Subject: 24 V chain actuator for top-hung windows and skylights

We make window hardware in our own plant and want to add an electric chain window actuator, sold as a kit. It needs fixings for frame and sash, a wall switch, a hand remote and a holder in which the remote can still be used. We expect to sell 20,000 kits a year. It is a mid-priced product, so cost counts. We can pay for tooling that this volume bears, and our fitters assemble at benches.

The actuator must push and pull 400 N over a 300 mm stroke, and run the full stroke under that load in 45 s or less. It works on 24 V and may draw 36 W. With the power off it must hold the sash where it stands. Expect up to ten openings a day, never continuous running.

Fitted, it may take up 550 mm along the frame, fixings included. The body may be 60 x 40 mm in section, leaving aside the fixings and the tip of the chain, and weigh 1.8 kg. It must close a sash whose inner face is flush with the frame, and suit sashes from 700 mm high. Installers set it up on site with ordinary screws, and frames differ, so some adjustment in depth is needed.

Under roof glazing the body can reach 65 °C, and condensation drips on it: IP32, please. The windows are out of people's reach, so we don't ask for protection against trapped hands.

The wall switch runs on 230 V and goes on the standard 86 mm wall box, with fixing screws 60 mm apart, a 75 mm opening and 45 mm of depth.

Please send us a design that we can tool up for.

**Design reasoning**

## What the sash asks of the drive

The chain must push as well as pull, so it may fold one way only. It leaves the sprocket at a radius of 12.7 mm, and 400 N ask 400 x 0.0127 = 5.1 N m. A small sprocket runs unevenly; I estimate up to a third more torque at each tooth's hand-over, as if the chain carried 530 N.

Closing ends on motor current, because every sash shuts at a different place. The threshold must lie above that peak, and I set it 15% higher. If the stop trips between two hand-overs, about 530 x 1.15 = 610 N can reach the hardware. That is the overload case for chain, gears and brackets.

A 700 mm sash opened 300 mm turns 2 x asin(150 / 700) = 25 degrees. Body and sash pin each swing about half of that.

## Fitting 406 mm of chain into the tube

| Choice | Taken | Alternative | Why it loses |
|---|---|---|---|
| Chain store | two rows beside each other | one straight row | some 150 mm longer: about 645 mm fitted, against 550 allowed |
| Sprocket | 6 teeth | 8 teeth | pitch radius 16.6 mm: 31% more torque, and a body about 61 mm deep with its bezel, where 60 are allowed |
| Holding | worm as first stage | spur gears only | the sash can drive them back, so they need a brake |
| End of closing | motor current | fixed limit switch | stops short or strains, as frames differ |

Motor and gears fill the cable end, and the chain fills the far end. The tube is 420 x 50 x 35 mm. It is closed all round, so drive and chain are built into two carrier halves and a magazine that slide in from the end.

## A chain that can push

There are 32 pitches of 12.7 mm. The plates have straight backs that butt against the next plate in the same layer, nose in notch, so the butts can't slide. Two butts leave 0.12 mm, of which the pins' play takes 0.03 under a push. That allows 0.09 / (2 x 6.9) rad, or 0.4 degrees past straight at each pin. Over 300 mm the chain then bows about 6 mm. The head sits 3 mm behind the line of the pins, on the side of the backs, so a push closes the butts.

Steel rails guide the rollers round the sprocket, and a stripper lifts them out of its teeth. In the magazine the pin ends run in moulded grooves.

## From 6000 rpm to 8 mm/s

A single-start worm on 34 teeth and three stages of 13 to 39 give 34 x 27 = 918 to 1. At 6000 rpm the chain runs 6000 / 918 x 76.2 / 60 = 8.3 mm/s.

- **Motor:** at an estimated 30% efficiency, 400 N need 5.1 / 918 / 0.3 = 18.5 mN m. The motor is rated at 24 mN m, which gives 520 N. Hand-over peaks slightly exceed that for a moment.
- **Worm wheel:** 5.1 N m / 27 / 11.9 mm is 16 N on a tooth, about 18 N with losses. That puts 11 MPa on the tooth's root, or 17 MPa at 610 N; whether hot acetal bears this for life has still to be worked out. Its teeth are made thicker at the brass thread's expense.
- **Spur gears:** the last mesh carries 610 x 12.7 / 19.5 = 400 N, so it has module 1; the two before it have 0.8.
- **Bearings:** the sprocket's load falls 1 mm beyond the middle of the upper bush, which takes about 680 N on 6 x 6 mm, or 19 MPa. A ball bearing takes the worm's thrust.
- **Holding:** the worm's lead angle is atan(0.7 / 8.6) = 4.65 degrees, which locks while friction stays above 0.7 / 8.6 x cos 20° = 0.076; greased acetal on brass must prove that.

## Shutting a flush sash

The pivots in the end caps lie 15 mm forward of the tube's middle. With the brackets' outermost holes, the frame's face lies 63 mm forward of the tube's middle and the closed sash's face 61 mm. The drive thus has 2 mm in hand, of which the play in eye, ears, pivots and head screw takes 0.5 + 0.15 + 0.1 + 0.25 = 1 mm, and the back-off after closing 1 mm. Holes 1.5 mm nearer the foot would leave the sash that much proud. Two more holes, 9.5 mm apart, suit other frames. The arm is cranked past the cord's bushing.

Frame and sash brackets are 4 mm sheet. The heavier loaded frame bracket carries 55% of the chain's force.

## How each family is made

| Pieces | Material | Process | What it asks of the shape |
|---|---|---|---|
| Housing, chain head | aluminium 6063-T6 | extrude, saw, mill, anodise | constant section; openings and fork milled |
| Caps, carriers, motor flange | zinc | die-cast, finish the seats | draft, cored holes, windows to save mass |
| Chain plates, 64 a kit | stainless 301 strip | stamp | flat, one thickness |
| Pins, bushes, rollers | stainless 420 | cold-head, harden | short and round |
| Sprocket | 42CrMo4 | metal injection moulding, harden | hexagon moulded in |
| Rails | 42CrMo4 | blank, mill running edges, harden | flat, with milling stock |
| Spur gears, pinions | 16MnCr5 | turn, hob, case-harden | room for the hob to run out |
| Worm; its wheel | brass; acetal | turn; mould and hob | pressed onto shaft and hexagon |
| Magazine, bezel | acetal | injection mould | slippery running faces |
| Brackets | stainless 304 | stamp, bend | inner radius of one thickness |
| Switch; remote and cradle | PC-ABS V0; ABS | injection mould | thin walls; flame-retardant where there is mains |

Motor, bearing, gear bushes, axles, magnet, reed switch, power module, key switches and standard screws are bought.

## Wiring and stopping

One two-core cord enters through an oval strain relief moulded onto it. Its polarity sets the direction. The board limits the motor's current, and after closing it backs the chain off 1 mm to relieve seal and gears. Opening ends when a magnet in the chain's tail reaches a reed switch, about 3 mm before a rubber buffer. The reed's lead lies in a groove of the carrier's roof, clear of the gears.

In the wall switch a 24 V, 1.25 A module feeds two relays that reverse the cord. The stop key drops both. A moulded shield separates the mains pins from the key board.

## Building and servicing it

Axles and dowels are pressed into the lower carrier, then gears and motor go in. The riveted chain is wound round the sprocket by hand and laid into carrier and magazine with its rails. The upper spur wheel, lid and roof close the module. It slides into the tube, followed by board, caps, bezel and chain head. For service the board slides out once the cable cap is off. The riveted chain is replaced whole.

## Where it stands against the brief

| Target | Verdict |
|---|---|
| 400 N push and pull | to be tested: efficiency, brackets and the extended chain under a push |
| 300 mm stroke | missed by about 3 mm: the buffer stands at 300, the reed cuts near 297; both must move 4 mm toward the sprocket, which also just covers the back-off. The model lacks this: the buffer's wall in the tray has still to be worked out for that place, beside the chain, and where the reed really cuts is still to be measured |
| Full stroke in 45 s | met by calculation: 300 / 8.3 = 36 s |
| 24 V, 36 W | met: limited to 1.2 A in all, 29 W |
| Holds without power | to be tested, with vibration |
| Ten openings a day | to be tested: the worm warms under full load |
| 550 mm along the frame | met: 495 mm over the brackets |
| 60 x 40 mm section | met: 53 x 35 mm with the bezel |
| 1.8 kg | estimated at 1.5 kg, to be weighed |
| Flush sash, adjustable depth | three depth settings; closing a flush sash missed: play and back-off use up the 2 mm in hand, and nothing is left for the seal. Its compression has still to be worked out, and the arm's outermost hole must move out by as much, which the model lacks |
| Ordinary screws on site | met for size: four 4.5 mm holes in each frame bracket, two of 5 mm in the sash bracket; the screws' grip must be worked out for each frame material |
| Sashes from 700 mm | met: at most about 15 degrees needed, 30 available |
| 65 °C | magazine grows 0.7 mm more than the tube, with 0.8 free; motor to be tested, and the hot worm wheel's life to be worked out |
| IP32 | to be tested |
| Wall box | met for the 60 mm fixings and, at 26 mm, for depth; 74.8 mm over the hooks in a 75 mm opening leaves 0.1 mm a side, and the moulding tolerance has yet to be set against that |
| 230 V at the wall switch | the module is made for it; insulation distances and heat in the box are not shown, and need a calculation and a test |
| Remote usable in its holder | met: the lowest key ends 8 mm above the holder's lips |
| Mid-priced, tooling for 20,000 a year | not costed: kit price and tooling share must be worked out before tools are ordered |

The weakest points are the brackets. A bracket that yields at closing can crack and drop parts on people below, so both kinds are 4 mm sheet. At 400 N the sash bracket's section through a screw hole sees 200 x 12.8 / 29.3 = 87 MPa, and at 610 N 133 MPa; 3 mm sheet would see 227 MPa, about the yield of 304, and could take a slight set. In the frame bracket's foot the overload adds up to 340 x 26 / 123 = 72 MPa of twist to 340 x 11 / 37.3 = 100 MPa of bending, together sqrt(100² + 3 x 72²) = 160 MPa; 3 mm sheet would see about 290 MPa, well over the yield. Both kinds need a proof load. The model still lacks the table's two changes, to the stroke and to the arm's outermost hole; both must be made before release. Winding in the chain is hand work, and each unit's current threshold must be set on a load cell. That threshold does not protect a trapped hand, so the window must stay out of reach.

design.py (build123d, millimetres) builds the pieces and their assembly, and ends with product, the parts list, where each made piece names the folder of its shop programs. Its other words: bodies: what moves as one, the first standing still; joins: how the copies of a body hold; joints: a tree, each at 0 in the pose drawn; couples: gears, screws, belts and cables; cables: drawn only; order: each copy with the way it comes from, and how far; show: about six seconds of the product at work; stands: false if it is held, hung or bolted down; mounted: what a wall, door or bench holds; beside: lies by the product; carries: the load of its use; yearly: how many are made in a year; spec: the ratings, loads, sizes and flows of such a product; drives: what moves each axis; tools: tool points with their payload. Part 1 of 3:

FILE: design.py
"""Electric chain window actuator, 24 V, 400 N, 300 mm stroke, with its brackets, wall switch and remote."""
import functools
import itertools
import math

from build123d import *

# x runs along the extended chain, y along the housing away from the cable, z through its wide faces.

# False: the mounting kit lies loose, as sold. True: it is fitted, and the two passive axes, body pivot and sash pin, swing.
FITTED = False

# Housing
LENGTH, WIDTH, HEIGHT, CORNER = 420, 50, 35, 2.5
SIDE_WALL, FACE_WALL = 1.8, 1.5
LINE_Z, LINE_W, LINE_DEPTH = (14.7, 20.3), 1.2, 0.4  # fine grooves along the narrow sides
ROOM_W, ROOM_H = WIDTH - 2 * SIDE_WALL, HEIGHT - 2 * FACE_WALL
HEAD_Y, CHAIN_Z = -22, 22
HEAD_OFFSET = 3  # the head lies behind the line of the pins, so that a push closes the chain's butts
OUTLET_Y = HEAD_Y + HEAD_OFFSET
WINDOW_W, WINDOW_H, WINDOW_R = 16.5, 16, 2.5
CAP_SCREW_Y, CARRIER_SCREW_Y = 204, -93
CLEAR = {2.2: 2.5, 2.5: 2.9, 3: 3.4, 4: 4.3}  # clearance holes
FLAT_HEAD = {3: 5.6, 4: 7.6}  # DIN 965 screws
SUNK = 0.5  # M3 heads lie below faces that something slides over
CSK = {3: FLAT_HEAD[3] + 2 * SUNK, 4: FLAT_HEAD[4]}
THREAD_PITCH = {2.5: 0.45, 3: 0.5, 4: 0.7, 5: 0.8}

# End caps
CAP_T, PLUG_DEPTH, PLUG_WALL, PLUG_PLAY = 2.4, 12, 1.6, 0.2
CAP_BOSS_T, CAP_BOSS_W = 4.6, 8.5
PIVOT_X, PIVOT_M, PIVOT_BOSS_D, PIVOT_BOSS_H = 15, 5, 10, 3.8  # on the chain's line, far enough forward to shut a sash that is flush with its frame
PIVOT_RELIEF_D, PIVOT_RELIEF_L = 5.1, 1.2  # takes the screw's plain neck, so that its shoulder seats
CABLE_X, CABLE_Z, CABLE_D = 1.5, 9.3, 6
# the bushing is oval, so that the bracket's arm passes over it in each of its holes
BUSHING_HEAD, BUSHING_NECK, BUSHING_FLANGE = (14, 8.6), (13, 7.6), (16, 10)
BUSHING_HEAD_T, BUSHING_FLANGE_T, BUSHING_TAIL = 5, 3, 9

# Bezel and chain head
BEZEL_Y, BEZEL_L, BEZEL_H, BEZEL_T, BEZEL_SCREWS = -17, 66, 23, 3, 54
HEAD_L, HEAD_T, HEAD_SCREW_X = 49, 13.6, 33.5
FORK_BACK, FORK_FRONT = 5.45, 10  # from the head's screw
EYE_X, EYE_R, EYE_BORE = 13.5, 5.5, 5

# Push chain: a riveted roller chain with bushes
PITCH, LINKS, STROKE = 12.7, 32, 300
PLATE_T, PLATE_BACK, PLATE_R, PLATE_WAIST = 1.2, 7.5, 4.8, 2.4
NOSE_Y, NOSE_W, NOSE_L = -4.1, 3, 0.55  # each plate's nose sits in the notch of the next, so that the butts can't slide and the chain can't zigzag
# Two butts gap 0.12 and the pins' play takes up 0.03: under a push each pin goes 0.4 degrees past straight, 0.15 to 0.6 with plates 0.05 long or short.
# At full stroke the chain bows 6 mm toward its front, 11 at most, and across its plates 4 mm.
BUTT_GAP = 0.06
MOST_FOLD, PAST_STRAIGHT = 95, 0.5  # degrees at each pin
CHAIN_BUSH_D, CHAIN_BUSH_BORE, INNER_HOLE = 5.61, 4.1, 5.57
BUSH_CLOSURE, PIN_PLAY = 0.03, 0.03  # the bush's bore closes up as it is pressed into the plates; the play is what is left then
PIN_D, PIN_L, PIN_END_D, PIN_HEAD_D = CHAIN_BUSH_BORE - BUSH_CLOSURE - PIN_PLAY, 11.8, 3.4, 4.2
ROLLER_D, ROLLER_L, ROLLER_BORE, ROLLER_PLAY = 7.5, 4.2, 5.8, 0.3
INNER_Z = (ROLLER_L + ROLLER_PLAY) / 2  # inner faces of the plates, from the chain's middle
OUTER_Z = INNER_Z + PLATE_T + 0.1  # the pins' shoulders set it
CHAIN_BUSH_L = 2 * (INNER_Z + PLATE_T)  # pressed flush with both inner plates
FORK_GAP, FORK_FLOOR, SPACER = CHAIN_BUSH_L + 0.05, PITCH / 2, (8, 4.2)
TAIL_R, TAIL_REACH, MAGNET_AT, MAGNET_D = 4.5, 9.6, 6.3, 4
BUFFER_D, BUFFER_X = 6, -4.4
TURN_Y = 179  # where the stored chain doubles back

# Sprocket and chain guides
SPROCKET_TEETH, SPROCKET_HEX, SPROCKET_T, SEAT_R = 6, 11, 4, 3.95
FLANK_ANGLE, FLANK_L, TOOTH_POINT = 26, 10.6, 16.1
SPROCKET = (0, OUTLET_Y + PITCH)  # with six teeth the pitch radius is one pitch
RAIL_T, RAIL_GAP, RAIL_X, RAIL_Y0, RAIL_Y1, SPROCKET_ROOM = 4, 3.95, 21.4, -46, 22.4, 16.4
RAIL_STOCK = 0.4  # milled off the edges that the rollers run on
GUIDE_SCREWS, STRIPPER_SCREW, GUIDE_HOLE = [(12, -34), (-16, -30)], (14.6, 9.6), 6.9
GUIDE_DOWELS, STRIPPER_DOWELS, GUIDE_SEAT = [(-17.5, -42), (18.7, -37.8)], [(-4.4, 18.5), (15.2, 18.5)], (-19.3, -24.3)
DOWEL_D, DOWEL_L, DOWEL_DEPTH, DOWEL_HOLE, DOWEL_POST_D = 2.5, 10, 6.2, 2.6, 5.2

# Gear train, 34 x (39 / 13) ** 3 = 918 to 1
PINION_TEETH, WHEEL_TEETH, SHIFT, BACKLASH = 13, 39, 0.4, 0.08
FINE, COARSE = 0.8, 1.0  # modules
# 400 N put 18 N on a tooth of the plastic wheel, 11 MPa at its root; its teeth are thicker, and the brass thread is thinner, than half a pitch
WORM_MODULE, WORM_TEETH, WORM_PD, WORM_THINNED, WHEEL_THICKENED = 0.7, 34, 8.6, 0.3, 0.16
WORM_LEAD = math.pi * WORM_MODULE
LEAD_ANGLE = math.degrees(math.atan(WORM_MODULE / WORM_PD))  # under 5 degrees: it locks itself
WORM_THREAD_L, WORM_HUB_D, WORM_NOSE_D, WORM_NOSE_L = 13, 6.5, 4.2, 2
SEAT_HEX, HEX_PLAY, NECK_D, WHEEL_T, WORM_WHEEL_T = 7.6, 0.08, 9, 4, 6
HEX_PRESS = 0.04  # in the plastic wheel
OUTPUT_T, OUTPUT_HUB_D = 5.6, 14
BORE_LEAD, HEX_LEAD = 0.3, 30  # chamfers: millimetres, degrees
AXLE_D, MAIN_AXLE_D, AXLE_L = 4, 6, 30
BUSH_D, BUSH_L, MAIN_BUSH_D, MAIN_BUSH_L = 5.5, 4, 8, 6
BUSH_PRESS = 0.04  # a wrapped bush is that much over its H6 seat, and closes up in it
LOW_Z, OUTPUT_Z, HIGH_Z, END_PLAY = 5.2, 9.8, 29, 0.5
MOTOR_Z, TO_SECOND, TO_FIRST = HEIGHT / 2, -84, -72  # the last two are degrees
OUTPUT_L = CHAIN_Z + SPROCKET_T / 2 - OUTPUT_Z
# module, length of the teeth, length in all, length of the hexagon
FIRST_PINION = (FINE, 4.6, HIGH_Z - MOTOR_Z + WORM_WHEEL_T / 2, WORM_WHEEL_T)
SECOND_PINION = (FINE, 5, HIGH_Z - LOW_Z, WHEEL_T)
THIRD_PINION = (COARSE, 6.4, 6.4 + WHEEL_T, WHEEL_T)


def away(point, distance, angle):
    return point[0] + distance * math.cos(math.radians(angle)), point[1] + distance * math.sin(math.radians(angle))


THIRD = away(SPROCKET, COARSE * (PINION_TEETH + WHEEL_TEETH) / 2, -90)
SECOND = away(THIRD, FINE * (PINION_TEETH + WHEEL_TEETH) / 2, TO_SECOND)
FIRST = away(SECOND, FINE * (PINION_TEETH + WHEEL_TEETH) / 2, TO_FIRST)
AXLES = [(SPROCKET, MAIN_AXLE_D), (THIRD, AXLE_D), (SECOND, AXLE_D), (FIRST, AXLE_D)]

# Motor and its flange
MOTOR_X, MOTOR_Y = FIRST[0] - (WORM_MODULE * WORM_TEETH + WORM_PD) / 2, -93.5
MOTOR_D, MOTOR_L, MOTOR_BOSS_D, MOTOR_BOSS_H, MOTOR_SCREWS, MOTOR_TABS, SHAFT_D = 27.7, 47, 10, 2, 16, 9, 3
MOTOR_TAIL = 2.5  # the rear boss, in which the shaft ends flush
BEARING_D, BEARING_W = 7, 3  # 683
WORM_L = 22
FLANGE_W, FLANGE_T, FLANGE_TAB, FLANGE_NOSE_D, FLANGE_LIP = 24, 3.5, 12, 10.4, 1.2

# Carrier halves
PLAY = 0.2  # to the housing
BASE_Z, ROOF_Z, PARTING_Z = FACE_WALL + PLAY, HEIGHT - FACE_WALL - PLAY, HEIGHT / 2
CARRIER_X, CARRIER_Y0, CARRIER_Y1 = ROOM_W / 2 - PLAY, PLUG_DEPTH - LENGTH / 2 + 0.5, 24
CARRIER_WALL, CARRIER_FLOOR, POST_D = 1.3, 1.4, 6.2
# (x, y, width, length) of the windows, which save metal and let motor and board give their heat to the tube
FLOOR_WINDOWS, ROOF_WINDOWS = [(-4, -113, 30, 29), (4, -143, 30, 17), (0, -175, 27, 34)], [(-4, -120, 30, 44), (0, -169, 32, 28)]
CLOSING_SCREWS, CLOSING_Z, CLOSING_DEPTH = [(6, 17.5), (-16.5, -63), (16, -105), (-16, -148.5)], CHAIN_Z - RAIL_T / 2, 8
CRADLE_Y = -131
BOARD_Y, BOARD_W, BOARD_L, BOARD_T, BOARD_Z = -175.6, 40, 44, 1.6, 8
BOARD_PLAY, BOARD_LEDGE, BOARD_RIBS, BOARD_STOP_X = 0.3, 1.4, (-160, -182), 14  # it slides out once the cable cap is off
SUPPLY_PLUG, MOTOR_PLUG, REED_PLUG, PLUG_PITCH = (CABLE_X, -11), (-2, 16), (7, 16), 2.5
# the reed switch's lead lies in a groove of the roof, clear of the gears and the tube, and short narrows pinch it there
LEAD_X, LEAD_GROOVE, LEAD_NARROW, LEAD_DEPTH, NARROW_L, NARROWS, REED_NOTCH = 20.6, 1.7, 1.3, 1.7, 3, range(-180, 21, 40), (15, 9)
FOIL_T = 0.25

# Magazine
MAGAZINE_Y1, DECK_T, MAGAZINE_WALL = LENGTH / 2 - PLUG_DEPTH - 0.8, 1.8, 1.4  # acetal grows that much more than the tube at 75 C
GROOVE_W, GROOVE_RIB = 4.6, 1.2
DECK_Z, RIB_Z = PIN_L / 2 + 0.3, OUTER_Z + PLATE_T + 0.15  # from the chain's middle
RAMP_L, RAMP_DEPTH, WALL_END_Y = 8, 0.5, TURN_Y - 12  # ribs and deck lead the chain in; the walls end where its corners swing out
LID_SCREWS, LID_POST_D, LID_RECESS = [(0, 68), (0, 158)], 4.6, 0.5
TENON_X, TENON_Z, TENON_NECK, TENON_HEAD = (-17.6, 10.6), 8, 1.9, (4.4, 1.4)  # two tees hang the tray in the carrier's end wall
REED_W, REED_L = 3, 14

# Mounting kit, stainless sheet
BRACKET_T = SASH_T = 4  # 3 would yield when the overload stop trips late
FOOT_W, FOOT_H, FOOT_HOLE, FOOT_HOLES = 23, 35, 4.5, [(y, z) for y in (-5.6, 5.6) for z in (13, 29)]
ARM_W, ARM_OFFSET, CRANK_START, CRANK_ANGLE = 16, 26, 9.8, 57
ARM_HOLE, ARM_HOLES, ARM_SETTING = 6.4, (29, 38.5, 48), 2  # the hole that is used when it is fitted
SHOULDER_D, SHOULDER_L, PIVOT_HEAD_D, PIVOT_HEAD_T, PIVOT_THREAD_L = 6.2, BRACKET_T + 0.4, 9.5, 3, 6
SASH_W, SASH_GAP, SASH_EAR_Z, SASH_EAR_HOLE, SASH_HOLE, SASH_HOLES = 16, HEAD_L + 0.6, 14, 4.3, 5, 28  # the head's eye clears the pan heads of the two fixing screws
SASH_PIN_D, SASH_PIN_L, SASH_PIN_THREAD, SASH_PIN_HEX, SASH_PIN_HEAD = 4, 64, 8, 7, 2.8
TILT, SASH_SWING = 30, 30  # travel of the two passive axes

# Wall switch, 86 type with fixing holes 60 apart
PLATE_W, PLATE_Z, SWITCH_H, PLATE_FACE, SHELL = 86, 28, 37, 1.8, 1.6
BOX_W, BOX_NOTCH, BOX_LEDGE_Z, BOX_FLANGE_T, FIXING_X, FIXING_HOLE = 70, 8, 24, 2, 30, 4.4
SWITCH_KEY, LENS_Y, LENS_W, LENS_H = (22.4, 14), 31, 10, 2.5
SNAP_X, SNAP_Y, SNAP_W, SNAP_T, SNAP_BARB = 36.8, (-20, 20), 5, 0.9, 0.6  # the hooks stay inside a 75 mm flush box and clear of its lugs
SNAP_TAPER = 0.6  # each hook thins toward its tip, so that it has room to bend beside the box's wall
SWITCH_BOARD_W, SWITCH_SCREWS = 66, [(x, y) for x in (-30.2, 30.2) for y in (-30.2, 30.2)]
MODULE, MODULE_AT = (33.6, 57.5, 22.5), (-6.2, 0)
MODULE_PINS = [(3.81, 25.5), (8.89, 25.5), (-13.97, -25.5), (-6.35, -25.5)]
TERMINALS = [(18.5, 26.5), (28, -16)]  # mains and 24 V; the wires go in from behind, the screws face +y and +x
HEADER_AT, HEADER, SOCKET, HEADER_PITCH, HEADER_PIN = (-28.5, -16), (2, 8, 1.5), (2.4, 8.4, 2), 2, 0.5  # joins the two boards
SHIELD_T, SPACER_D, SHIELD_WINDOW = 1, 4.9, (4, 10)  # between the mains pins and the key board
TACT_W, TACT_H, TACT_BODY, TACT_BUTTON, TACT_TRAVEL = 6, 4.3, 3.5, 3.5, 0.25
KEY_RISE, KEY_GAP, KEY_T, KEY_FOOT, KEY_PLAY = 1.9, 0.2, 1.4, 1.2, 0.3
KEY_PEG_X, KEY_PEG_D, KEY_EYE_D, KEY_EAR, KEY_STAKE = 13.4, 1.9, 2.3, (4.4, 6), (3.2, 0.6)  # each wall key slides on two staked pegs of the front
PILOT = 1.8  # for 2.2 mm tapping screws

# Remote and cradle
REMOTE_W, REMOTE_L, REMOTE_T, REMOTE_R, REMOTE_WALL = 44, 112, 10, 7, 1.3
REMOTE_KEY, REMOTE_KEY_Y = (12, 11.8), 10
REMOTE_BOARD, REMOTE_BOARD_T, REMOTE_SCREWS = (36, 98), 0.8, [(-12, 33), (12, 33), (-12, -10), (12, -10)]
REMOTE_BOARD_Z = REMOTE_T - KEY_RISE - TACT_H - REMOTE_BOARD_T
CRADLE_T, CRADLE_TOP, CRADLE_RIM, CRADLE_PLAY = 1.8, -10, 6.5, 0.25
LIP_Y0, LIP_Y1, LIP_W = -43, -16, 3.5
CRADLE_HOLES = (-20, -45)

SWITCH_AT, REMOTE_AT = Location((106.5, 189.5, 0), (0, 0, 1)), Location((95, -163.5, 0))
LEFT_AT, RIGHT_AT = Location((94, -3.5, 0)), Location((89.5, 75.5, 0), (0, 0, 10))
SASH_AT, SASH_PIN_AT, PIVOT_SCREWS_AT = (100, -67), (122, -90), [(139, -67), (138, -84)]

ON_FLOOR = (Align.CENTER, Align.CENTER, Align.MIN)
CUT = Mode.SUBTRACT


# ---------------------------------------------------------------- features

def lean(height, draft):
    return abs(height) * math.tan(math.radians(draft))


def pad(x, y, width, length, z0, z1, draft=1.0, r=0.0, mode=Mode.ADD):
    """A block of that size at z0, which narrows by its draft on the way to z1."""
    ends = []
    for z, less in ((z0, 0), (z1, lean(z1 - z0, draft))):
        with BuildSketch(Plane.XY.offset(z)) as end, Locations((x, y)):
            if r:
                RectangleRounded(width - 2 * less, length - 2 * less, r - less)
            else:
                Rectangle(width - 2 * less, length - 2 * less)
        ends.append(end.sketch.face())
    loft(ends, ruled=True, mode=mode)


def boss(places, d, z0, z1, draft=1.0, mode=Mode.ADD):
    """Round bosses, or cored holes, of diameter d at z0, which narrow by their draft on the way to z1."""
    low, high = (d / 2, d / 2 - lean(z1 - z0, draft))[::1 if z1 > z0 else -1]
    with Locations(*[(x, y, min(z0, z1)) for x, y in places]):
        if draft:
            Cone(low, high, abs(z1 - z0), align=ON_FLOOR, mode=mode)
        else:
            Cylinder(d / 2, abs(z1 - z0), align=ON_FLOOR, mode=mode)


def bore(places, d, z0, z1):
    boss(places, d, z0, z1, 0, CUT)


def blend(piece, z, r, within=math.inf):
    """Rounds the inside corners that lie at the height z, on a face that carries on round them."""
    def hollow(edge):
        middle, side = edge @ 0.5, (edge % 0.5).cross(Vector(0, 0, 1)) * 0.05
        return sum(piece.part.is_inside(middle + side * u + Vector(0, 0, 0.05 * v)) for u in (-1, 1) for v in (-1, 1)) == 3

    level = piece.edges().filter_by(lambda edge: all(abs((edge @ t).Z - z) < 1e-4 and abs((edge @ t).X) < within for t in (0, 0.4, 1)))
    fillet(level.filter_by(hollow), r)


def countersunk(plane, m, depth):
    with Locations(plane):
        CounterSinkHole(CLEAR[m] / 2, CSK[m] / 2, depth, 90)


def rounded_outline(corners, plane=Plane.XY):
    """The face inside corners (x, y, radius)."""
    edges, ends = [], []
    for before, (x, y, r), after in zip([corners[-1], *corners], corners, [*corners[1:], corners[0]]):
        at = Vector(x, y)
        back, on = (Vector(*before[:2]) - at).normalized(), (Vector(*after[:2]) - at).normalized()
        half = math.radians(back.get_angle(on)) / 2
        start, end = at + back * (r / math.tan(half)), at + on * (r / math.tan(half))
        if r:
            edges.append(Edge.make_three_point_arc(start, at + (back + on).normalized() * (r / math.sin(half) - r), end))
        ends.append((start, end))
    edges += [Edge.make_line(a[1], b[0]) for a, b in zip(ends, [*ends[1:], ends[0]]) if (a[1] - b[0]).length > 1e-6]
    face = Face(Wire(edges))
    return plane * (face if face.normal_at().Z > 0 else -face)


def turned(profile):
    """Revolves the half section (r, z) about z."""
    with BuildSketch(Plane.XZ) as half:
        Polygon(*profile, align=None)
    revolve(half.sketch, Axis.Z)


def hexagon(across, z0, z1, mode=Mode.ADD):
    with BuildSketch(Plane.XY.offset(z0)) as outline:
        RegularPolygon(across / 2, 6, major_radius=False)
    extrude(outline.sketch, z1 - z0, mode=mode)


def tip_d(module, teeth, shift):
    return module * (teeth + 2 + 2 * shift)


def gear_face(module, teeth, shift=0.0, backlash=BACKLASH):
    """Involute teeth of 20 degrees, one of them on +x."""
    pressure, pitch_r, tip = math.radians(20), module * teeth / 2, tip_d(module, teeth, shift) / 2
    base, root = pitch_r * math.cos(pressure), tip - 2.25 * module
    involute = lambda r: math.tan(a := math.acos(min(base / r, 1))) - a
    half = (module * (math.pi / 2 + 2 * shift * math.tan(pressure)) - backlash) / (2 * pitch_r) + involute(pitch_r)
    flank = [(r, half - involute(r)) for r in (root + (tip - root) * k / 5 for k in range(6))]
    point = lambda r, a: (r * math.cos(a), r * math.sin(a))
    step, edges = 2 * math.pi / teeth, []
    for middle in (k * step for k in range(teeth)):
        rise, fall = ([point(r, middle + side * a) for r, a in flank] for side in (-1, 1))
        edges += [Edge.make_spline(rise), Edge.make_three_point_arc(rise[-1], point(tip, middle), fall[-1]), Edge.make_spline(fall[::-1]),
                  Edge.make_three_point_arc(fall[0], point(root, middle + step / 2), point(root, middle + step - flank[0][1]))]
    return Face(Wire(edges))


def facing(origin, normal):
    return Plane(origin, x_dir=(0, 1, 0) if normal[0] else (1, 0, 0), z_dir=normal)


# ---------------------------------------------------------------- housing, caps, bezel and head

FRONT_SCREWS, BACK_SCREWS = (-CAP_SCREW_Y, CAP_SCREW_Y, CARRIER_SCREW_Y), (-CAP_SCREW_Y, CAP_SCREW_Y)
SIDE_SCREWS = [facing((side * WIDTH / 2, y, CHAIN_Z), (side, 0, 0)) for side, row in ((1, FRONT_SCREWS), (-1, BACK_SCREWS)) for y in row]
BEZEL_SCREW_Y = (BEZEL_Y - BEZEL_SCREWS / 2, BEZEL_Y + BEZEL_SCREWS / 2)
CHAIN_MIDDLE = (PLATE_R - PLATE_BACK) / 2  # of the plates, from the line of the pins
PASS_W, PASS_H = PLATE_R + PLATE_BACK + 1, PIN_L + 1  # the chain's way through bezel and carrier
WINDOW_Y = OUTLET_Y + CHAIN_MIDDLE


def housing_section():
    with BuildSketch() as section:
        with Locations((0, HEIGHT / 2)):
            RectangleRounded(WIDTH, HEIGHT, CORNER)
            RectangleRounded(ROOM_W, ROOM_H, 0.6, mode=CUT)
        line_r = (LINE_W ** 2 / 4 + LINE_DEPTH ** 2) / (2 * LINE_DEPTH)
        with Locations(*[(side * (WIDTH / 2 + line_r - LINE_DEPTH), z) for side in (-1, 1) for z in LINE_Z]):
            Circle(line_r, mode=CUT)
    return section.sketch.face()


def make_housing():
    with BuildPart() as housing:
        extrude(Plane.XZ * housing_section(), LENGTH / 2, both=True)
        with BuildSketch(Plane.YZ.offset(WIDTH / 2)), Locations((WINDOW_Y, CHAIN_Z)):
            RectangleRounded(WINDOW_W, WINDOW_H, WINDOW_R)
        with BuildSketch(Plane.YZ.offset(WIDTH / 2)), Locations(*[(y, CHAIN_Z) for y in BEZEL_SCREW_Y]):
            Circle(CLEAR[3] / 2)
        extrude(amount=-SIDE_WALL, mode=CUT)
        for seat in SIDE_SCREWS:
            countersunk(seat, 4, SIDE_WALL + 1)
    return housing.part


def cap_casting(up, cable):
    """The plug points to +z; the housing's top lies toward up * y."""
    plug_w, plug_h, screw_y = ROOM_W - 2 * PLUG_PLAY, ROOM_H - 2 * PLUG_PLAY, up * (CHAIN_Z - HEIGHT / 2)
    with BuildPart() as cap:
        pad(0, 0, WIDTH, HEIGHT, 0, -CAP_T, 2, CORNER)
        fillet(cap.faces().sort_by(Axis.Z)[0].edges(), 0.8)
        pad(0, 0, plug_w, plug_h, 0, PLUG_DEPTH, 0.85, 2)
        chamfer(cap.faces().sort_by(Axis.Z)[-1].edges(), 0.4)
        pad(0, 0, plug_w - 2 * PLUG_WALL, plug_h - 2 * PLUG_WALL, PLUG_DEPTH, 0, 1.7, 1.5, CUT)
        boss([(PIVOT_X, screw_y)], PIVOT_BOSS_D, 0, PIVOT_BOSS_H, 2)
        blend(cap, 0, 0.4, plug_w / 2 - 1)
        for side in (-1, 1):
            pad(side * (plug_w - CAP_BOSS_T - 1) / 2, screw_y, CAP_BOSS_T - 1, CAP_BOSS_W, 0, PLUG_DEPTH - 2, 1.8, 1)
        boss([(PIVOT_X, screw_y)], 3.8, PIVOT_BOSS_H, -CAP_T, 2.5, CUT)
        if cable:
            for side in (-1, 1):  # these keep the board in its slots
                pad(side * BOARD_STOP_X, up * (BOARD_Z - 1.3 - HEIGHT / 2), 2.4, 8.6, 0, PLUG_DEPTH, 1.7, 0.8)
            with BuildSketch(Plane.XY.offset(-CAP_T)), Locations((CABLE_X, up * (CABLE_Z - HEIGHT / 2))):
                SlotOverall(*(size + 0.3 for size in BUSHING_NECK))
            extrude(amount=CAP_T, taper=2.5, mode=CUT)
    return cap.part


def cap_threads(up):
    """(mouth, way in, thread, length) of the two side screws and the pivot."""
    y, z = up * (CHAIN_Z - HEIGHT / 2), LENGTH / 2 - CAP_SCREW_Y
    return [*(((side * (ROOM_W / 2 - PLUG_PLAY), y, z), (-side, 0, 0), 4, CAP_BOSS_T) for side in (-1, 1)),
            ((PIVOT_X, y, PIVOT_RELIEF_L - CAP_T), (0, 0, 1), PIVOT_M, CAP_T + PIVOT_BOSS_H - PIVOT_RELIEF_L)]


def tapped_cap(up, cable):
    with BuildPart() as cap:
        add(cap_casting(up, cable))
        for mouth, way, m, length in cap_threads(up):
            with Locations(facing(mouth, way)):
                Cylinder(m / 2, length, align=ON_FLOOR, mode=CUT)
        bore([(PIVOT_X, up * (CHAIN_Z - HEIGHT / 2))], PIVOT_RELIEF_D, -CAP_T, PIVOT_RELIEF_L - CAP_T)
    return cap.part


def make_cable_cap():
    return tapped_cap(-1, True)


def make_end_cap():
    return tapped_cap(1, False)


def make_bezel():
    """x lies along the housing, and the outer face looks to +z."""
    outlet = WINDOW_Y - BEZEL_Y
    with BuildPart() as bezel:
        with BuildSketch():
            SlotOverall(BEZEL_L, BEZEL_H)
        extrude(amount=BEZEL_T, taper=2)
        fillet(bezel.faces().sort_by(Axis.Z)[-1].edges(), 1)
        pad(outlet, 0, WINDOW_W - 0.2, WINDOW_H - 0.2, 0, -SIDE_WALL, 1, WINDOW_R)
        pad(outlet, 0, PASS_W + 0.2, PASS_H + 0.2, -SIDE_WALL, BEZEL_T, 1, 1, CUT)
        for side in (-1, 1):
            countersunk(Plane((side * BEZEL_SCREWS / 2, 0, BEZEL_T)), 3, BEZEL_T)
    return bezel.part


def head_section(stock=0.0):
    """A fork for the first link, and an eye for the sash pin. The fork is extruded with stock, and milled."""
    top, gap, floor = HEAD_T / 2, FORK_GAP / 2, FORK_FLOOR + 0.03
    half = [(floor - stock, gap - stock, stock), (0.8 + stock - FORK_BACK, gap - stock, stock), (-FORK_BACK, gap + 0.8, 0.4), (-FORK_BACK, top, 0.6),
            (FORK_FRONT, top, 0.6), (FORK_FRONT + 0.3, top - 1.1, 0.3), (FORK_FRONT + 1.8, top - 1.1, 0.5), (FORK_FRONT + 2.2, gap + 0.5, 0)]
    with BuildSketch() as section:
        add(rounded_outline(half + [(x, -y, r) for x, y, r in half[::-1]]))
        with Locations((EYE_X, 0)):
            Circle(EYE_R)
            Circle(EYE_BORE / 2, mode=CUT)
    return section.sketch.face()


def make_chain_head():
    with BuildPart() as head:
        extrude(Plane.XZ * head_section(), HEAD_L / 2, both=True)
        countersunk(Plane.XY.offset(HEAD_T / 2), 4, HEAD_T)
    return head.part


# ---------------------------------------------------------------- chain

def plate_tail():
    """The end that points away from the head: a lobe round the pin, and the butt with its notch."""
    butt = BUTT_GAP - PITCH
    return [(0, PLATE_WAIST, 4), (-PITCH / 2 - 3.2, PLATE_R + 0.9, PLATE_R - 0.4), (butt, NOSE_Y + NOSE_W / 2, 0.6), (butt + NOSE_L, NOSE_Y, 0.6),
            (butt, NOSE_Y - NOSE_W / 2, 0.6), (butt, -PLATE_BACK, 0.6)]


def plate_corners():
    """The straight back lies toward -y; its ends butt against the next plates."""
    butt = PITCH - BUTT_GAP
    return [(butt, -PLATE_BACK, 0.6), (butt, NOSE_Y - NOSE_W / 2, 0.6), (butt + NOSE_L, NOSE_Y, 0.6), (PITCH / 2 + 3.2, PLATE_R + 0.9, PLATE_R - 0.4), *plate_tail()]


def end_plate_corners():
    """Its square end stands on the floor of the head's fork."""
    return [(PITCH / 2 + FORK_FLOOR, -PLATE_BACK, 0.6), (PITCH / 2 + FORK_FLOOR, PLATE_WAIST, 0.6), *plate_tail()]


PLATE_HOLES, HEAD_HOLE = [(-PITCH / 2, 0), (PITCH / 2, 0)], (PITCH / 2, -HEAD_OFFSET)


def chain_plate(hole):
    with BuildPart() as plate:
        extrude(rounded_outline(plate_corners()), PLATE_T)
        bore(PLATE_HOLES, hole, 0, PLATE_T)
    return plate.part


def make_inner_plate():
    return chain_plate(INNER_HOLE)


def make_outer_plate():
    return chain_plate(PIN_END_D)


def make_end_plate():
    with BuildPart() as plate:
        extrude(rounded_outline(end_plate_corners()), PLATE_T)
        bore(PLATE_HOLES[:1], INNER_HOLE, 0, PLATE_T)
        bore([HEAD_HOLE], SPACER[1], 0, PLATE_T)
    return plate.part


def rod_profile(d, length, edge=0.3, hole=0.0):
    return [(hole / 2, 0), (d / 2 - edge, 0), (d / 2, edge), (d / 2, length - edge), (d / 2 - edge, length), (hole / 2, length)]


def rod(d, length, edge=0.3, hole=0.0):
    with BuildPart() as piece:
        turned(rod_profile(d, length, edge, hole))
    return piece.part


def pin_profile(end, body_d=PIN_D, shoulder=OUTER_Z):
    """z = 0 is the pin's middle; end: its profile from the shoulder to the axis."""
    half = [(body_d / 2, shoulder), *end]
    return [(r, -z) for r, z in half[::-1]] + half


def make_chain_pin():
    """Both ends are riveted: they swell to fill the outer plates' holes, and draw the plates onto the shoulders."""
    face = OUTER_Z + PLATE_T
    with BuildPart() as pin:
        turned(pin_profile([(PIN_END_D / 2, OUTER_Z), (PIN_END_D / 2, face), (PIN_HEAD_D / 2, face), (PIN_HEAD_D / 2, PIN_L / 2 - 0.4), (PIN_HEAD_D / 2 - 0.6, PIN_L / 2), (0, PIN_L / 2)]))
    return pin.part


def make_chain_bush():
    return rod(CHAIN_BUSH_D, CHAIN_BUSH_L, 0.15, CHAIN_BUSH_BORE)


def make_roller():
    return rod(ROLLER_D, ROLLER_L, 0.2, ROLLER_BORE)


def make_tail_stop():
    """It sits on the last pin and the last bush, and its lug carries the magnet."""
    r, last = TAIL_R, -PITCH / 2
    corners = [(last - r, -r, r), (r - last, -r, r - 0.1), (r - last, r, r - 0.1), (last + r, r, 1.5), (last + r, TAIL_REACH, 2), (last - r, TAIL_REACH, 2)]
    with BuildPart() as stop:
        extrude(rounded_outline(corners), ROLLER_L, taper=1.5)
        for place, d in zip(PLATE_HOLES, (PIN_D, CHAIN_BUSH_D)):
            boss([place], d + 0.35, 0, ROLLER_L, 1.3, CUT)
        boss([(last, MAGNET_AT)], MAGNET_D + 0.26, 0, ROLLER_L, 1.3, CUT)
    return stop.part


def track(s):
    """The point of the pins' line at the length s, counted inward from where it meets the sprocket."""
    quarter, row = math.pi / 2 * PITCH, TURN_Y - SPROCKET[1]
    if s < 0:
        return -s, OUTLET_Y
    if s < quarter:
        return away(SPROCKET, PITCH, -90 - math.degrees(s / PITCH))
    if s < quarter + row:
        return -PITCH, SPROCKET[1] + s - quarter
    if s < 3 * quarter + row:
        return away((0, TURN_Y), PITCH, 180 - math.degrees((s - quarter - row) / PITCH))
    return PITCH, TURN_Y - (s - 3 * quarter - row)


@functools.cache
def pins(travel=0.0):
    """The point abreast of the head's screw, and each pin after it, one pitch apart on the track."""
    lengths = [-HEAD_SCREW_X - travel]
    for _ in range(LINKS):
        short, long = lengths[-1] + 0.9 * PITCH, lengths[-1] + 1.1 * PITCH
        for _ in range(32):
            middle = (short + long) / 2
            short, long = (middle, long) if math.dist(track(middle), track(lengths[-1])) < PITCH else (short, middle)
        lengths.append(short)
    return [track(s) for s in lengths]


def headings(travel=0.0):
    angles = [math.degrees(math.atan2(a[1] - b[1], a[0] - b[0])) for a, b in zip(pins(travel), pins(travel)[1:])]
    return [a - 360 if a > 1 else a for a in angles]


def folds(travel=0.0):
    return [b - a for a, b in zip(headings(travel), headings(travel)[1:])]


def link_place(k, z):
    (x0, y0), (x1, y1) = pins()[k - 1:k + 1]
    return Location(((x0 + x1) / 2, (y0 + y1) / 2, CHAIN_Z + z), (0, 0, headings()[k - 1]))


TAIL_END_Y = pins(STROKE)[-1][1]
BUFFER, BUFFER_L = (BUFFER_X, TAIL_END_Y - TAIL_R - BUFFER_D / 2), 2 * DECK_Z - 0.4
REED = (MAGNET_AT - PITCH, TAIL_END_Y - 10)  # the magnet closes it some 3 mm before the buffer


def make_buffer():
    with BuildPart() as buffer:
        Cylinder(BUFFER_D / 2, BUFFER_L)
    return buffer.part


def sprocket_corners():
    """A roller's seat lies on +x."""
    root = PITCH - SEAT_R / math.sin(math.radians(FLANK_ANGLE))
    x, y = away((root, 0), FLANK_L, FLANK_ANGLE)
    knee, knee_angle, middle = math.hypot(x, y), math.degrees(math.atan2(y, x)), 180 / SPROCKET_TEETH
    tooth = [(root, 0, SEAT_R), (knee, knee_angle, 4), (TOOTH_POINT, middle, 1.2), (knee, 2 * middle - knee_angle, 4)]
    return [(*away((0, 0), r, angle + k * 360 / SPROCKET_TEETH), corner) for k in range(SPROCKET_TEETH) for r, angle, corner in tooth]


def make_sprocket():
    with BuildPart() as sprocket:
        extrude(rounded_outline(sprocket_corners()), SPROCKET_T)
        hexagon(SPROCKET_HEX + HEX_PLAY, 0, SPROCKET_T, CUT)
    return sprocket.part


GUIDE_R = PITCH + RAIL_GAP  # its running edge, round the sprocket


def guide_corners():
    """The blank of the rail that the rollers run on, outside the bend."""
    reach, step = GUIDE_R - RAIL_STOCK, GUIDE_DOWELS[1][1] - DOWEL_D
    x, y = -reach, SPROCKET[1] - reach
    return [(RAIL_X, y, 2), (x, y, reach), (x, RAIL_Y1, 2), (-RAIL_X, RAIL_Y1, 2), (-RAIL_X, RAIL_Y0, 3), (-12, RAIL_Y0, 3), (-6, step, 3), (RAIL_X, step, 2)]


def milled(x0, y0, x1, y1, r=0.0):
    """Takes a rail's stock off, between two corners."""
    pad((x0 + x1) / 2, (y0 + y1) / 2, abs(x1 - x0), abs(y1 - y0), 0, RAIL_T, 0, r, CUT)


def make_chain_guide():
    with BuildPart() as guide:
        extrude(rounded_outline(guide_corners()), RAIL_T)
        milled(-GUIDE_R, SPROCKET[1] - GUIDE_R, RAIL_X + 2 * GUIDE_R, RAIL_Y1 + 2 * GUIDE_R, GUIDE_R)
        bore([THIRD], GUIDE_HOLE, 0, RAIL_T)
        bore(GUIDE_SCREWS, 3, 0, RAIL_T)
        bore(GUIDE_DOWELS, DOWEL_HOLE, 0, RAIL_T)
    return guide.part


STRIPPER_X, STRIPPER_Y = RAIL_GAP - PITCH, OUTLET_Y + RAIL_GAP  # its running edges


def stripper_corners():
    """The blank of the rail inside the bend: its two horns lift the rollers out of the sprocket."""
    x, y, horn, back = STRIPPER_X - RAIL_STOCK, STRIPPER_Y - RAIL_STOCK, 12.7, RAIL_X - 2.8
    far = SPROCKET[1] + SPROCKET_ROOM
    return [(RAIL_X, y, 1.4), (RAIL_X, 1, 3), (back, 5.5, 3), (back, RAIL_Y1, 2), (x, RAIL_Y1, 2), (x, SPROCKET[1] + horn, 1.2),
            (x / 2, far, 6), (SPROCKET_ROOM, far, SPROCKET_ROOM), (SPROCKET_ROOM, (y + SPROCKET[1]) / 2, 6), (horn, y, 1.2)]


def make_stripper():
    with BuildPart() as stripper:
        extrude(rounded_outline(stripper_corners()), RAIL_T)
        milled(STRIPPER_X, 0, -PITCH, RAIL_Y1 + 1)
        milled(0, STRIPPER_Y, RAIL_X + 1, OUTLET_Y)
        bore(CLOSING_SCREWS[:1], CLEAR[3], 0, RAIL_T)
        bore([STRIPPER_SCREW], 3, 0, RAIL_T)
        bore(STRIPPER_DOWELS, DOWEL_HOLE, 0, RAIL_T)
    return stripper.part


# ---------------------------------------------------------------- gears

def lead_in(d, z, way):
    """Chamfers the mouth, at z, of a bore that goes in along way."""
    boss([(0, 0)], d + 2 * BORE_LEAD, z, z + way * BORE_LEAD, 45, CUT)


def hex_seat(across, z0, z1):
    """A hexagon whose corners are turned off at z1, so that it finds its wheel."""
    hexagon(across, z0, z1)
    with BuildSketch(Plane.XZ) as ring:
        Polygon((across / 2 - 0.1, z1), (across / 2 + 1, z1), (across / 2 + 1, z1 - lean(1.1, HEX_LEAD)), align=None)
    revolve(ring.sketch, Axis.Z, mode=CUT)


def pinion(module, face, length, seat):
    with BuildPart() as piece:
        extrude(gear_face(module, PINION_TEETH, SHIFT), face)
        if length - seat > face + 0.1:
            boss([(0, 0)], NECK_D, face, length - seat, 0)
        hex_seat(SEAT_HEX, length - seat, length)
        bore([(0, 0)], BUSH_D, 0, length)
        lead_in(BUSH_D, 0, 1)
        lead_in(BUSH_D, length, -1)
    return piece.part


def make_first_pinion():
    return pinion(*FIRST_PINION)


def make_second_pinion():
    return pinion(*SECOND_PINION)


def make_third_pinion():
    return pinion(*THIRD_PINION)


def make_spur_wheel():
    with BuildPart() as wheel:
        extrude(gear_face(FINE, WHEEL_TEETH, -SHIFT), WHEEL_T)
        hexagon(SEAT_HEX + HEX_PLAY, 0, WHEEL_T, CUT)
    return wheel.part


def make_output_gear():
    with BuildPart() as gear:
        extrude(gear_face(COARSE, WHEEL_TEETH, -SHIFT), OUTPUT_T)
        boss([(0, 0)], OUTPUT_HUB_D, OUTPUT_T, OUTPUT_L - SPROCKET_T, 0)
        hex_seat(SPROCKET_HEX, OUTPUT_L - SPROCKET_T, OUTPUT_L)
        bore([(0, 0)], MAIN_BUSH_D, 0, OUTPUT_L)
        lead_in(MAIN_BUSH_D, 0, 1)
        lead_in(MAIN_BUSH_D, OUTPUT_L, -1)
    return gear.part


WHEEL_TWIST = math.degrees(WORM_WHEEL_T * math.tan(math.radians(LEAD_ANGLE)) / (WORM_MODULE * WORM_TEETH / 2))
RECESS_D, RECESS_HUB_D, RECESS_DEPTH = 17.5, 12.5, 1.8


def worm_wheel_recesses():
    for z, way in ((0, 1), (WORM_WHEEL_T, -1)):
        with BuildSketch(Plane.XZ) as ring:
            Polygon((RECESS_HUB_D / 2, z), (RECESS_D / 2, z), (RECESS_D / 2 - 0.2, z + way * RECESS_DEPTH), (RECESS_HUB_D / 2 + 0.2, z + way * RECESS_DEPTH), align=None)
        revolve(ring.sketch, Axis.Z, mode=CUT)


def make_worm_wheel():
    with BuildPart() as wheel:
        add(Solid.extrude_linear_with_rotation(gear_face(WORM_MODULE, WORM_TEETH, 0, -WHEEL_THICKENED), (0, 0, 0), (0, 0, WORM_WHEEL_T), WHEEL_TWIST))
        worm_wheel_recesses()
        hexagon(SEAT_HEX - HEX_PRESS, 0, WORM_WHEEL_T, CUT)
    return wheel.part


WORM_D, WORM_ROOT_D = WORM_PD + 2 * WORM_MODULE, WORM_PD - 2.5 * WORM_MODULE
WORM_ROOT_W = WORM_LEAD / 2 + WORM_THINNED - 2 * lean(1.25 * WORM_MODULE, 20)
WORM_BORE, WORM_PRESS_L, WORM_RELIEF = SHAFT_D - 0.02, 7, SHAFT_D + 0.1  # it grips the shaft's end only


def make_worm():
    """One right-handed start; the nose, at z = 0, bears on the bearing's inner ring."""
    start, out = WORM_L - WORM_THREAD_L, WORM_D / 2 + 0.1
    wide = WORM_ROOT_W / 2 + lean(out - WORM_ROOT_D / 2, 20)
    with BuildPart() as turn:
        with BuildSketch(Plane.XZ):
            Polygon((WORM_ROOT_D / 2, -WORM_ROOT_W / 2), (out, -wide), (out, wide), (WORM_ROOT_D / 2, WORM_ROOT_W / 2), align=None)
        sweep(path=Edge.make_helix(WORM_LEAD, WORM_LEAD, WORM_PD / 2), is_frenet=True)
    with BuildPart() as worm:
        turned([(WORM_RELIEF / 2, 0), (WORM_NOSE_D / 2, 0), (WORM_NOSE_D / 2, WORM_NOSE_L), (WORM_HUB_D / 2, WORM_NOSE_L), (WORM_HUB_D / 2, start),
                (WORM_D / 2, start), (WORM_D / 2, WORM_L), (WORM_BORE / 2, WORM_L), (WORM_BORE / 2, WORM_L - WORM_PRESS_L), (WORM_RELIEF / 2, WORM_L - WORM_PRESS_L)])
        for k in range(-1, math.ceil(WORM_THREAD_L / WORM_LEAD) + 1):
            add(Pos(0, 0, start + k * WORM_LEAD) * turn.part, mode=CUT)
    return worm.part


# ---------------------------------------------------------------- carrier and magazine

FLANGE_H, SEAT_TOP = ROOF_Z - BASE_Z - 2 * CARRIER_FLOOR, MOTOR_BOSS_H + BEARING_W
FLANGE_SCREWS = [(0, -MOTOR_SCREWS / 2), (0, MOTOR_SCREWS / 2)]


def flange_casting():
    """The motor seats on z = 0; a tab stands in each half of the carrier."""
    with BuildPart() as flange:
        pad(0, 0, FLANGE_W, FLANGE_H - 0.1, 0, FLANGE_T, 1.5, 3)
        pad(0, 0, FLANGE_TAB, ROOF_Z - BASE_Z - 0.2, 0, FLANGE_T, 1.5, 0.6)
        boss([(0, 0)], FLANGE_NOSE_D, FLANGE_T, SEAT_TOP + FLANGE_LIP, 2)
        blend(flange, FLANGE_T, 0.3)
        boss([(0, 0)], MOTOR_BOSS_D - 0.6, 0, MOTOR_BOSS_H - 0.3, 3, CUT)
        boss([(0, 0)], BEARING_D - 0.7, 0, SEAT_TOP - 0.3, 2.5, CUT)
        boss([(0, 0)], WORM_NOSE_D + 1.4, SEAT_TOP - 0.3, SEAT_TOP + FLANGE_LIP, 3, CUT)
        boss(FLANGE_SCREWS, CLEAR[2.5] + 0.2, 0, FLANGE_T, 3, CUT)
    return flange.part


def make_motor_flange():
    with BuildPart() as flange:
        add(flange_casting())
        bore([(0, 0)], MOTOR_BOSS_D + 0.1, 0, MOTOR_BOSS_H)
        bore([(0, 0)], BEARING_D, 0, SEAT_TOP)
    return flange.part


CARRIER_L, CARRIER_MID = CARRIER_Y1 - CARRIER_Y0, (CARRIER_Y0 + CARRIER_Y1) / 2
ROOF_SCREWS, DOWELS = [*GUIDE_SCREWS, STRIPPER_SCREW], GUIDE_DOWELS + STRIPPER_DOWELS
SIDE_THREADS = [(CARRIER_SCREW_Y, 4, 5.2), *((y, 3, 4.2) for y in BEZEL_SCREW_Y)]  # place, thread, thickness of the boss
LEDGE_X = BOARD_W / 2 - BOARD_LEDGE
ZINC_DRAFT = 1.6
AXLE_PRESS, AXLE_SLIP = 0.03, 0.02  # in the lower and the upper half; the axles are h6, pressed flush with the underside
DOWEL_PRESS = 0.02
AXLE_BOSS_TOPS = (OUTPUT_Z, LOW_Z, LOW_Z, MOTOR_Z - WORM_WHEEL_T / 2)
AXLE_BOSS_TIPS = (CHAIN_Z + RAIL_T / 2, LOW_Z + THIRD_PINION[2], HIGH_Z, HIGH_Z)


def chain_ways(way, mode=CUT):
    """Notches in a half that opens along way: the chain's way out, its way from the magazine, and room for its corners in the bend."""
    bottom = CHAIN_Z - way * PASS_H / 2
    pad(CARRIER_X - 1, WINDOW_Y, 6, PASS_W + 1, PARTING_Z, bottom, 3, mode=mode)
    pad(CHAIN_MIDDLE - PITCH, CARRIER_Y1 - 1, PASS_W + 0.6, 6, PARTING_Z, bottom, 3, mode=mode)
    pad(1 - CARRIER_X, SPROCKET[1] + 1, 6, 20, PARTING_Z, bottom, 3, mode=mode)


def tenon_slots(mode=CUT):
    for x in TENON_X:
        pad(x, CARRIER_Y1, TENON_NECK + 0.5, 4, PARTING_Z, TENON_Z, ZINC_DRAFT, mode=mode)


def board_slot(mode=CUT):
    """Open toward the cable cap: the board lies on two ledges, with its pins between them."""
    pad(0, BOARD_Y - 2, BOARD_W + 2 * BOARD_PLAY, BOARD_L + 4 + 2 * BOARD_PLAY, BOARD_Z, PARTING_Z, -2, mode=mode)
    pad(0, CARRIER_Y0, 2 * LEDGE_X - 1, 5, BASE_Z + CARRIER_FLOOR, BOARD_Z, -3, mode=mode)


def board_way(mode=CUT):
    pad(0, CARRIER_Y0, 2 * LEDGE_X, 5, PARTING_Z, ROOF_Z - CARRIER_FLOOR, 3, mode=mode)


def reed_way():
    """A groove along the roof, and a notch at its end through which the lead turns in."""
    low, ends = ROOF_Z - LEAD_DEPTH, [CARRIER_Y0 - 4, *NARROWS, CARRIER_Y1 + 4]
    pad(LEAD_X, CARRIER_MID, LEAD_NARROW, CARRIER_L + 4, low, ROOF_Z, -3, mode=CUT)
    for y0, y1 in zip(ends, ends[1:]):
        pad(LEAD_X, (y0 + y1) / 2, LEAD_GROOVE, y1 - y0 - NARROW_L, low, ROOF_Z, -3, mode=CUT)
    pad(CARRIER_X, CARRIER_Y0, *(2 * size for size in REED_NOTCH), low, ROOF_Z, -3, 2, CUT)


def carrier_shell(outer, way, windows):
    """The tray that both halves share: its outer face lies at the height outer, and it opens along way."""
    floor = outer + way * CARRIER_FLOOR
    with BuildPart() as shell:
        pad(0, CARRIER_MID, 2 * CARRIER_X, CARRIER_L, PARTING_Z, outer, 0.9, 2)
        fillet(shell.faces().sort_by(Axis.Z)[0 if way > 0 else -1].edges(), 0.8)
        with BuildPart(mode=CUT) as room:
            pad(0, CARRIER_MID, 2 * (CARRIER_X - CARRIER_WALL), CARRIER_L - 2 * CARRIER_WALL, PARTING_Z, floor, ZINC_DRAFT, 1.5)
            fillet(room.faces().sort_by(Axis.Z)[0 if way > 0 else -1].edges(), 0.6)
        pad(MOTOR_X, MOTOR_Y + FLANGE_T / 2, FLANGE_TAB + 0.3, FLANGE_T + 0.3, floor, outer, 3, 0.3, CUT)
        for window in windows:
            pad(*window, floor, outer, 3, 3, CUT)
        chain_ways(way)
    return shell.part


def pillar(places, d, floor, tip):
    """Bosses that measure d at their tip."""
    boss(places, d + 2 * lean(tip - floor, 1), floor, tip)

def lower_casting():
    floor = BASE_Z + CARRIER_FLOOR
    with BuildPart() as carrier:
        add(carrier_shell(BASE_Z, 1, FLOOR_WINDOWS))
        for (at, d), wide, top in zip(AXLES, (11, 11, 9, 9.6), AXLE_BOSS_TOPS):
            pillar([at], wide, floor, top - END_PLAY / 2)
            boss([at], d - 0.4, top, BASE_Z, 1.7, CUT)
        pillar(CLOSING_SCREWS, POST_D, floor, CLOSING_Z)
        boss(CLOSING_SCREWS, 3.8, BASE_Z, CLOSING_Z - CLOSING_DEPTH - 1.5, 2, CUT)
        blend(carrier, floor, 0.5, CARRIER_X - 3)
        pillar(DOWELS, DOWEL_POST_D, floor, CLOSING_Z)  # the rails lie on these
        pillar([GUIDE_SEAT], DOWEL_POST_D - 1.2, floor, CLOSING_Z)
        for (x, y), thick in zip((*GUIDE_DOWELS, GUIDE_SEAT), (3.4, DOWEL_POST_D, 3.4)):  # ribs tie them to the walls
            wall = math.copysign(CARRIER_X - 0.6, x)
            pad((x + wall) / 2, y, abs(wall - x), thick, floor, PARTING_Z, 1)
        for x, y in STRIPPER_DOWELS:
            pad(x, (y + CARRIER_Y1 - 0.6) / 2, 2.6, CARRIER_Y1 - 0.6 - y, floor, PARTING_Z, 1)
        tenon_slots()
        for side in (-1, 1):
            pad(side * (LEDGE_X + 1.6), BOARD_Y + 1.3, 3.8, BOARD_L + 1.2, floor, BOARD_Z + BOARD_T, 2)
        board_slot()
        pad(MOTOR_X - 0.5, CRADLE_Y, 24, 1.8, floor, 9, 2)
        with Locations(Plane((MOTOR_X, CRADLE_Y, MOTOR_Z), z_dir=(0, 1, 0))):
            Cylinder(MOTOR_D / 2 + 0.05, 3, mode=CUT)
    return carrier.part


def make_lower_carrier():
    with BuildPart() as carrier:
        add(lower_casting())
        for at, d in AXLES:
            bore([at], d - AXLE_PRESS, BASE_Z, PARTING_Z)
        bore(DOWELS, DOWEL_D - DOWEL_PRESS, CLOSING_Z - DOWEL_DEPTH - 1, CLOSING_Z)
        bore(CLOSING_SCREWS, 3, CLOSING_Z - CLOSING_DEPTH, CLOSING_Z)
        bore(CLOSING_SCREWS, 3 - THREAD_PITCH[3], BASE_Z, CLOSING_Z)
    return carrier.part


def upper_casting():
    roof, rail = ROOF_Z - CARRIER_FLOOR, CHAIN_Z + RAIL_T / 2
    with BuildPart() as carrier:
        add(carrier_shell(ROOF_Z, -1, ROOF_WINDOWS))
        for (at, d), wide, tip in zip(AXLES, (13, 6.2, 11, 9), AXLE_BOSS_TIPS):
            pillar([at], wide, roof, tip + END_PLAY / 2)
            boss([at], d - 0.4, tip, ROOF_Z, 1.4, CUT)
        blend(carrier, roof, 0.5, CARRIER_X - 4)
        pad(CLOSING_SCREWS[0][0], CARRIER_Y1 - 2.6, 4.4, 4, roof, rail, 1)  # these tie the stripper's pillars to the walls
        pad(STRIPPER_SCREW[0] + 4.4, STRIPPER_SCREW[1], 4, 4.4, roof, rail, 1)
        for places, tip in ((CLOSING_SCREWS[1:], CLOSING_Z), (CLOSING_SCREWS[:1] + ROOF_SCREWS, rail)):
            pillar(places, POST_D + 0.4, roof, tip)
            boss(places, CLEAR[3] - 0.2, tip, ROOF_Z, 1.6, CUT)
        pad(LEAD_X - 0.1, CARRIER_MID, 3.8, CARRIER_L - 1.6, roof, roof - 1.5, 3)  # under the groove
        for y, m, thick in SIDE_THREADS:
            pad(CARRIER_X - thick / 2 - 0.3, y, thick - 0.6, 2 * m + 0.8, roof, PARTING_Z, 1.6, 1)
        for side, y in itertools.product((-1, 1), BOARD_RIBS):  # these hold the board down
            pad(side * (LEDGE_X + 1.6), y, 4.4, 4.4, roof, PARTING_Z, 1.6)
            pad(side * (LEDGE_X + 1.2), y, 2.4, 3.2, PARTING_Z, BOARD_Z + BOARD_T + BOARD_PLAY, 1.6)
        board_way()
        reed_way()
    return carrier.part


def make_upper_carrier():
    with BuildPart() as carrier:
        add(upper_casting())
        for at, d in AXLES:
            bore([at], d + AXLE_SLIP, BASE_Z, ROOF_Z)
        for x, y in CLOSING_SCREWS + ROOF_SCREWS:
            countersunk(Plane((x, y, ROOF_Z)), 3, ROOF_Z - CLOSING_Z)
        for y, m, thick in SIDE_THREADS:
            with Locations(facing((CARRIER_X, y, CHAIN_Z), (-1, 0, 0))):
                Cylinder(m / 2, thick, align=ON_FLOOR, mode=CUT)
    return carrier.part


MAGAZINE_L, MAGAZINE_MID = MAGAZINE_Y1 - CARRIER_Y1, (MAGAZINE_Y1 + CARRIER_Y1) / 2
RAMP_W = GROOVE_W + 2 * GROOVE_RIB + 0.4


def track_strip(width, z):
    """A band of that width along the stored chain."""
    with BuildSketch(Plane.XY.offset(z)) as strip:
        for r, mode in ((PITCH + width / 2, Mode.ADD), (PITCH - width / 2, CUT)):
            with Locations((0, TURN_Y)):
                Circle(r, mode=mode)
                Rectangle(2 * r, TURN_Y - CARRIER_Y1, align=(Align.CENTER, Align.MAX), mode=mode)
    return strip.sketch


def magazine_half(way, skirt):
    """z = 0 is the chain's middle, and the deck lies along way; the skirt reaches on to the housing."""
    deck, back, inner_w = way * DECK_Z, way * (DECK_Z + DECK_T), 2 * (CARRIER_X - MAGAZINE_WALL)
    with BuildPart() as half:
        pad(0, (CARRIER_Y1 + WALL_END_Y) / 2, 2 * CARRIER_X, WALL_END_Y - CARRIER_Y1, deck, 0, 0.6, 2)
        pad(0, MAGAZINE_MID, 2 * CARRIER_X, MAGAZINE_L, deck, skirt, 0.6, 2)
        pad(0, MAGAZINE_MID, inner_w, MAGAZINE_L + 10, 0, deck, 0.6, 1, CUT)
        pad(0, MAGAZINE_MID, inner_w, MAGAZINE_L - 2 * MAGAZINE_WALL, skirt, back, 0.6, 1, CUT)
        blend(half, back, 0.5)
        extrude(track_strip(GROOVE_W + 2 * GROOVE_RIB, deck), way * (RIB_Z - DECK_Z))
        extrude(track_strip(GROOVE_W, deck), way * (RIB_Z - DECK_Z), mode=CUT)  # the pins' ends run here
        with BuildSketch(Plane.YZ.offset(-PITCH)):
            Polygon((CARRIER_Y1, deck + way * RAMP_DEPTH), (CARRIER_Y1 + RAMP_L, way * RIB_Z), (CARRIER_Y1, way * RIB_Z), align=None)
        extrude(amount=RAMP_W / 2, both=True, mode=CUT)
    return half.part


def make_magazine_tray():
    with BuildPart() as tray:
        add(magazine_half(-1, BASE_Z - CHAIN_Z))
        for _, y in LID_SCREWS:
            pad(0, y - 12, 2 * CARRIER_X - MAGAZINE_WALL, 1.2, -DECK_Z - DECK_T, -DECK_Z - DECK_T - 5, 0.6)
        behind = BUFFER[1] - BUFFER_D / 2  # a wall and a rib carry the stalled drive from the buffer to the carrier
        pad(BUFFER_X, behind - DECK_T / 2, BUFFER_D, DECK_T, -DECK_Z, RIB_Z, 0.5)
        pad(BUFFER_X, (behind - 1 + CARRIER_Y1) / 2, DECK_T, behind - 1 - CARRIER_Y1, -DECK_Z, RIB_Z, 0.5)
        boss([BUFFER], BUFFER_D + 2.2, -DECK_Z, -RIB_Z)
        boss([BUFFER], BUFFER_D - 0.3, -DECK_Z, -RIB_Z, -1, CUT)
        boss(LID_SCREWS, LID_POST_D, -DECK_Z, DECK_Z + LID_RECESS, 0.5)
        boss(LID_SCREWS, PILOT + 0.05, DECK_Z + LID_RECESS, -1, 0.5, CUT)
        inside = CARRIER_Y1 - CARRIER_WALL - 0.25
        for x in TENON_X:
            pad(x, CARRIER_Y1 - 0.6, TENON_NECK, 3.2, -DECK_Z, TENON_Z - CHAIN_Z, 1)
            pad(x, inside - TENON_HEAD[1] / 2, *TENON_HEAD, -DECK_Z, TENON_Z - CHAIN_Z, 1)
    return tray.part


def make_magazine_lid():
    back, top = DECK_Z + DECK_T, ROOF_Z - CHAIN_Z
    with BuildPart() as lid:
        add(magazine_half(1, top))
        boss(LID_SCREWS, LID_POST_D - 0.1, DECK_Z, DECK_Z + LID_RECESS, 3, CUT)
        boss(LID_SCREWS, CLEAR[2.2], DECK_Z + LID_RECESS, back, -1, CUT)
        pad(*REED, REED_W + 2.8, REED_L + 2.8, back, back + 1.8, 1, 1)
        pad(*REED, REED_W - 0.06, REED_L + 0.3, back, back + 1.8, -0.5, 0.4, CUT)  # the reed switch is pressed in
        pad(CARRIER_X, CARRIER_Y1, 10, 16, top, back + 0.6, 3, mode=CUT)  # for its lead
    return lid.part


def board(width, length, thickness, holes=()):
    with BuildPart() as piece:
        with BuildSketch():
            RectangleRounded(width, length, 1)
        extrude(amount=thickness)
        if holes:
            bore(holes, CLEAR[2.2], 0, thickness)
    return piece.part


def make_control_board():
    return board(BOARD_W, BOARD_L, BOARD_T)


def foil_corners():
    return [(u * (LEDGE_X - 1), v * (BOARD_L / 2 - 1), 2) for u, v in ((1, -1), (1, 1), (-1, 1), (-1, -1))]


def make_insulator():
    with BuildPart() as foil:
        extrude(rounded_outline(foil_corners()), FOIL_T)
    return foil.part
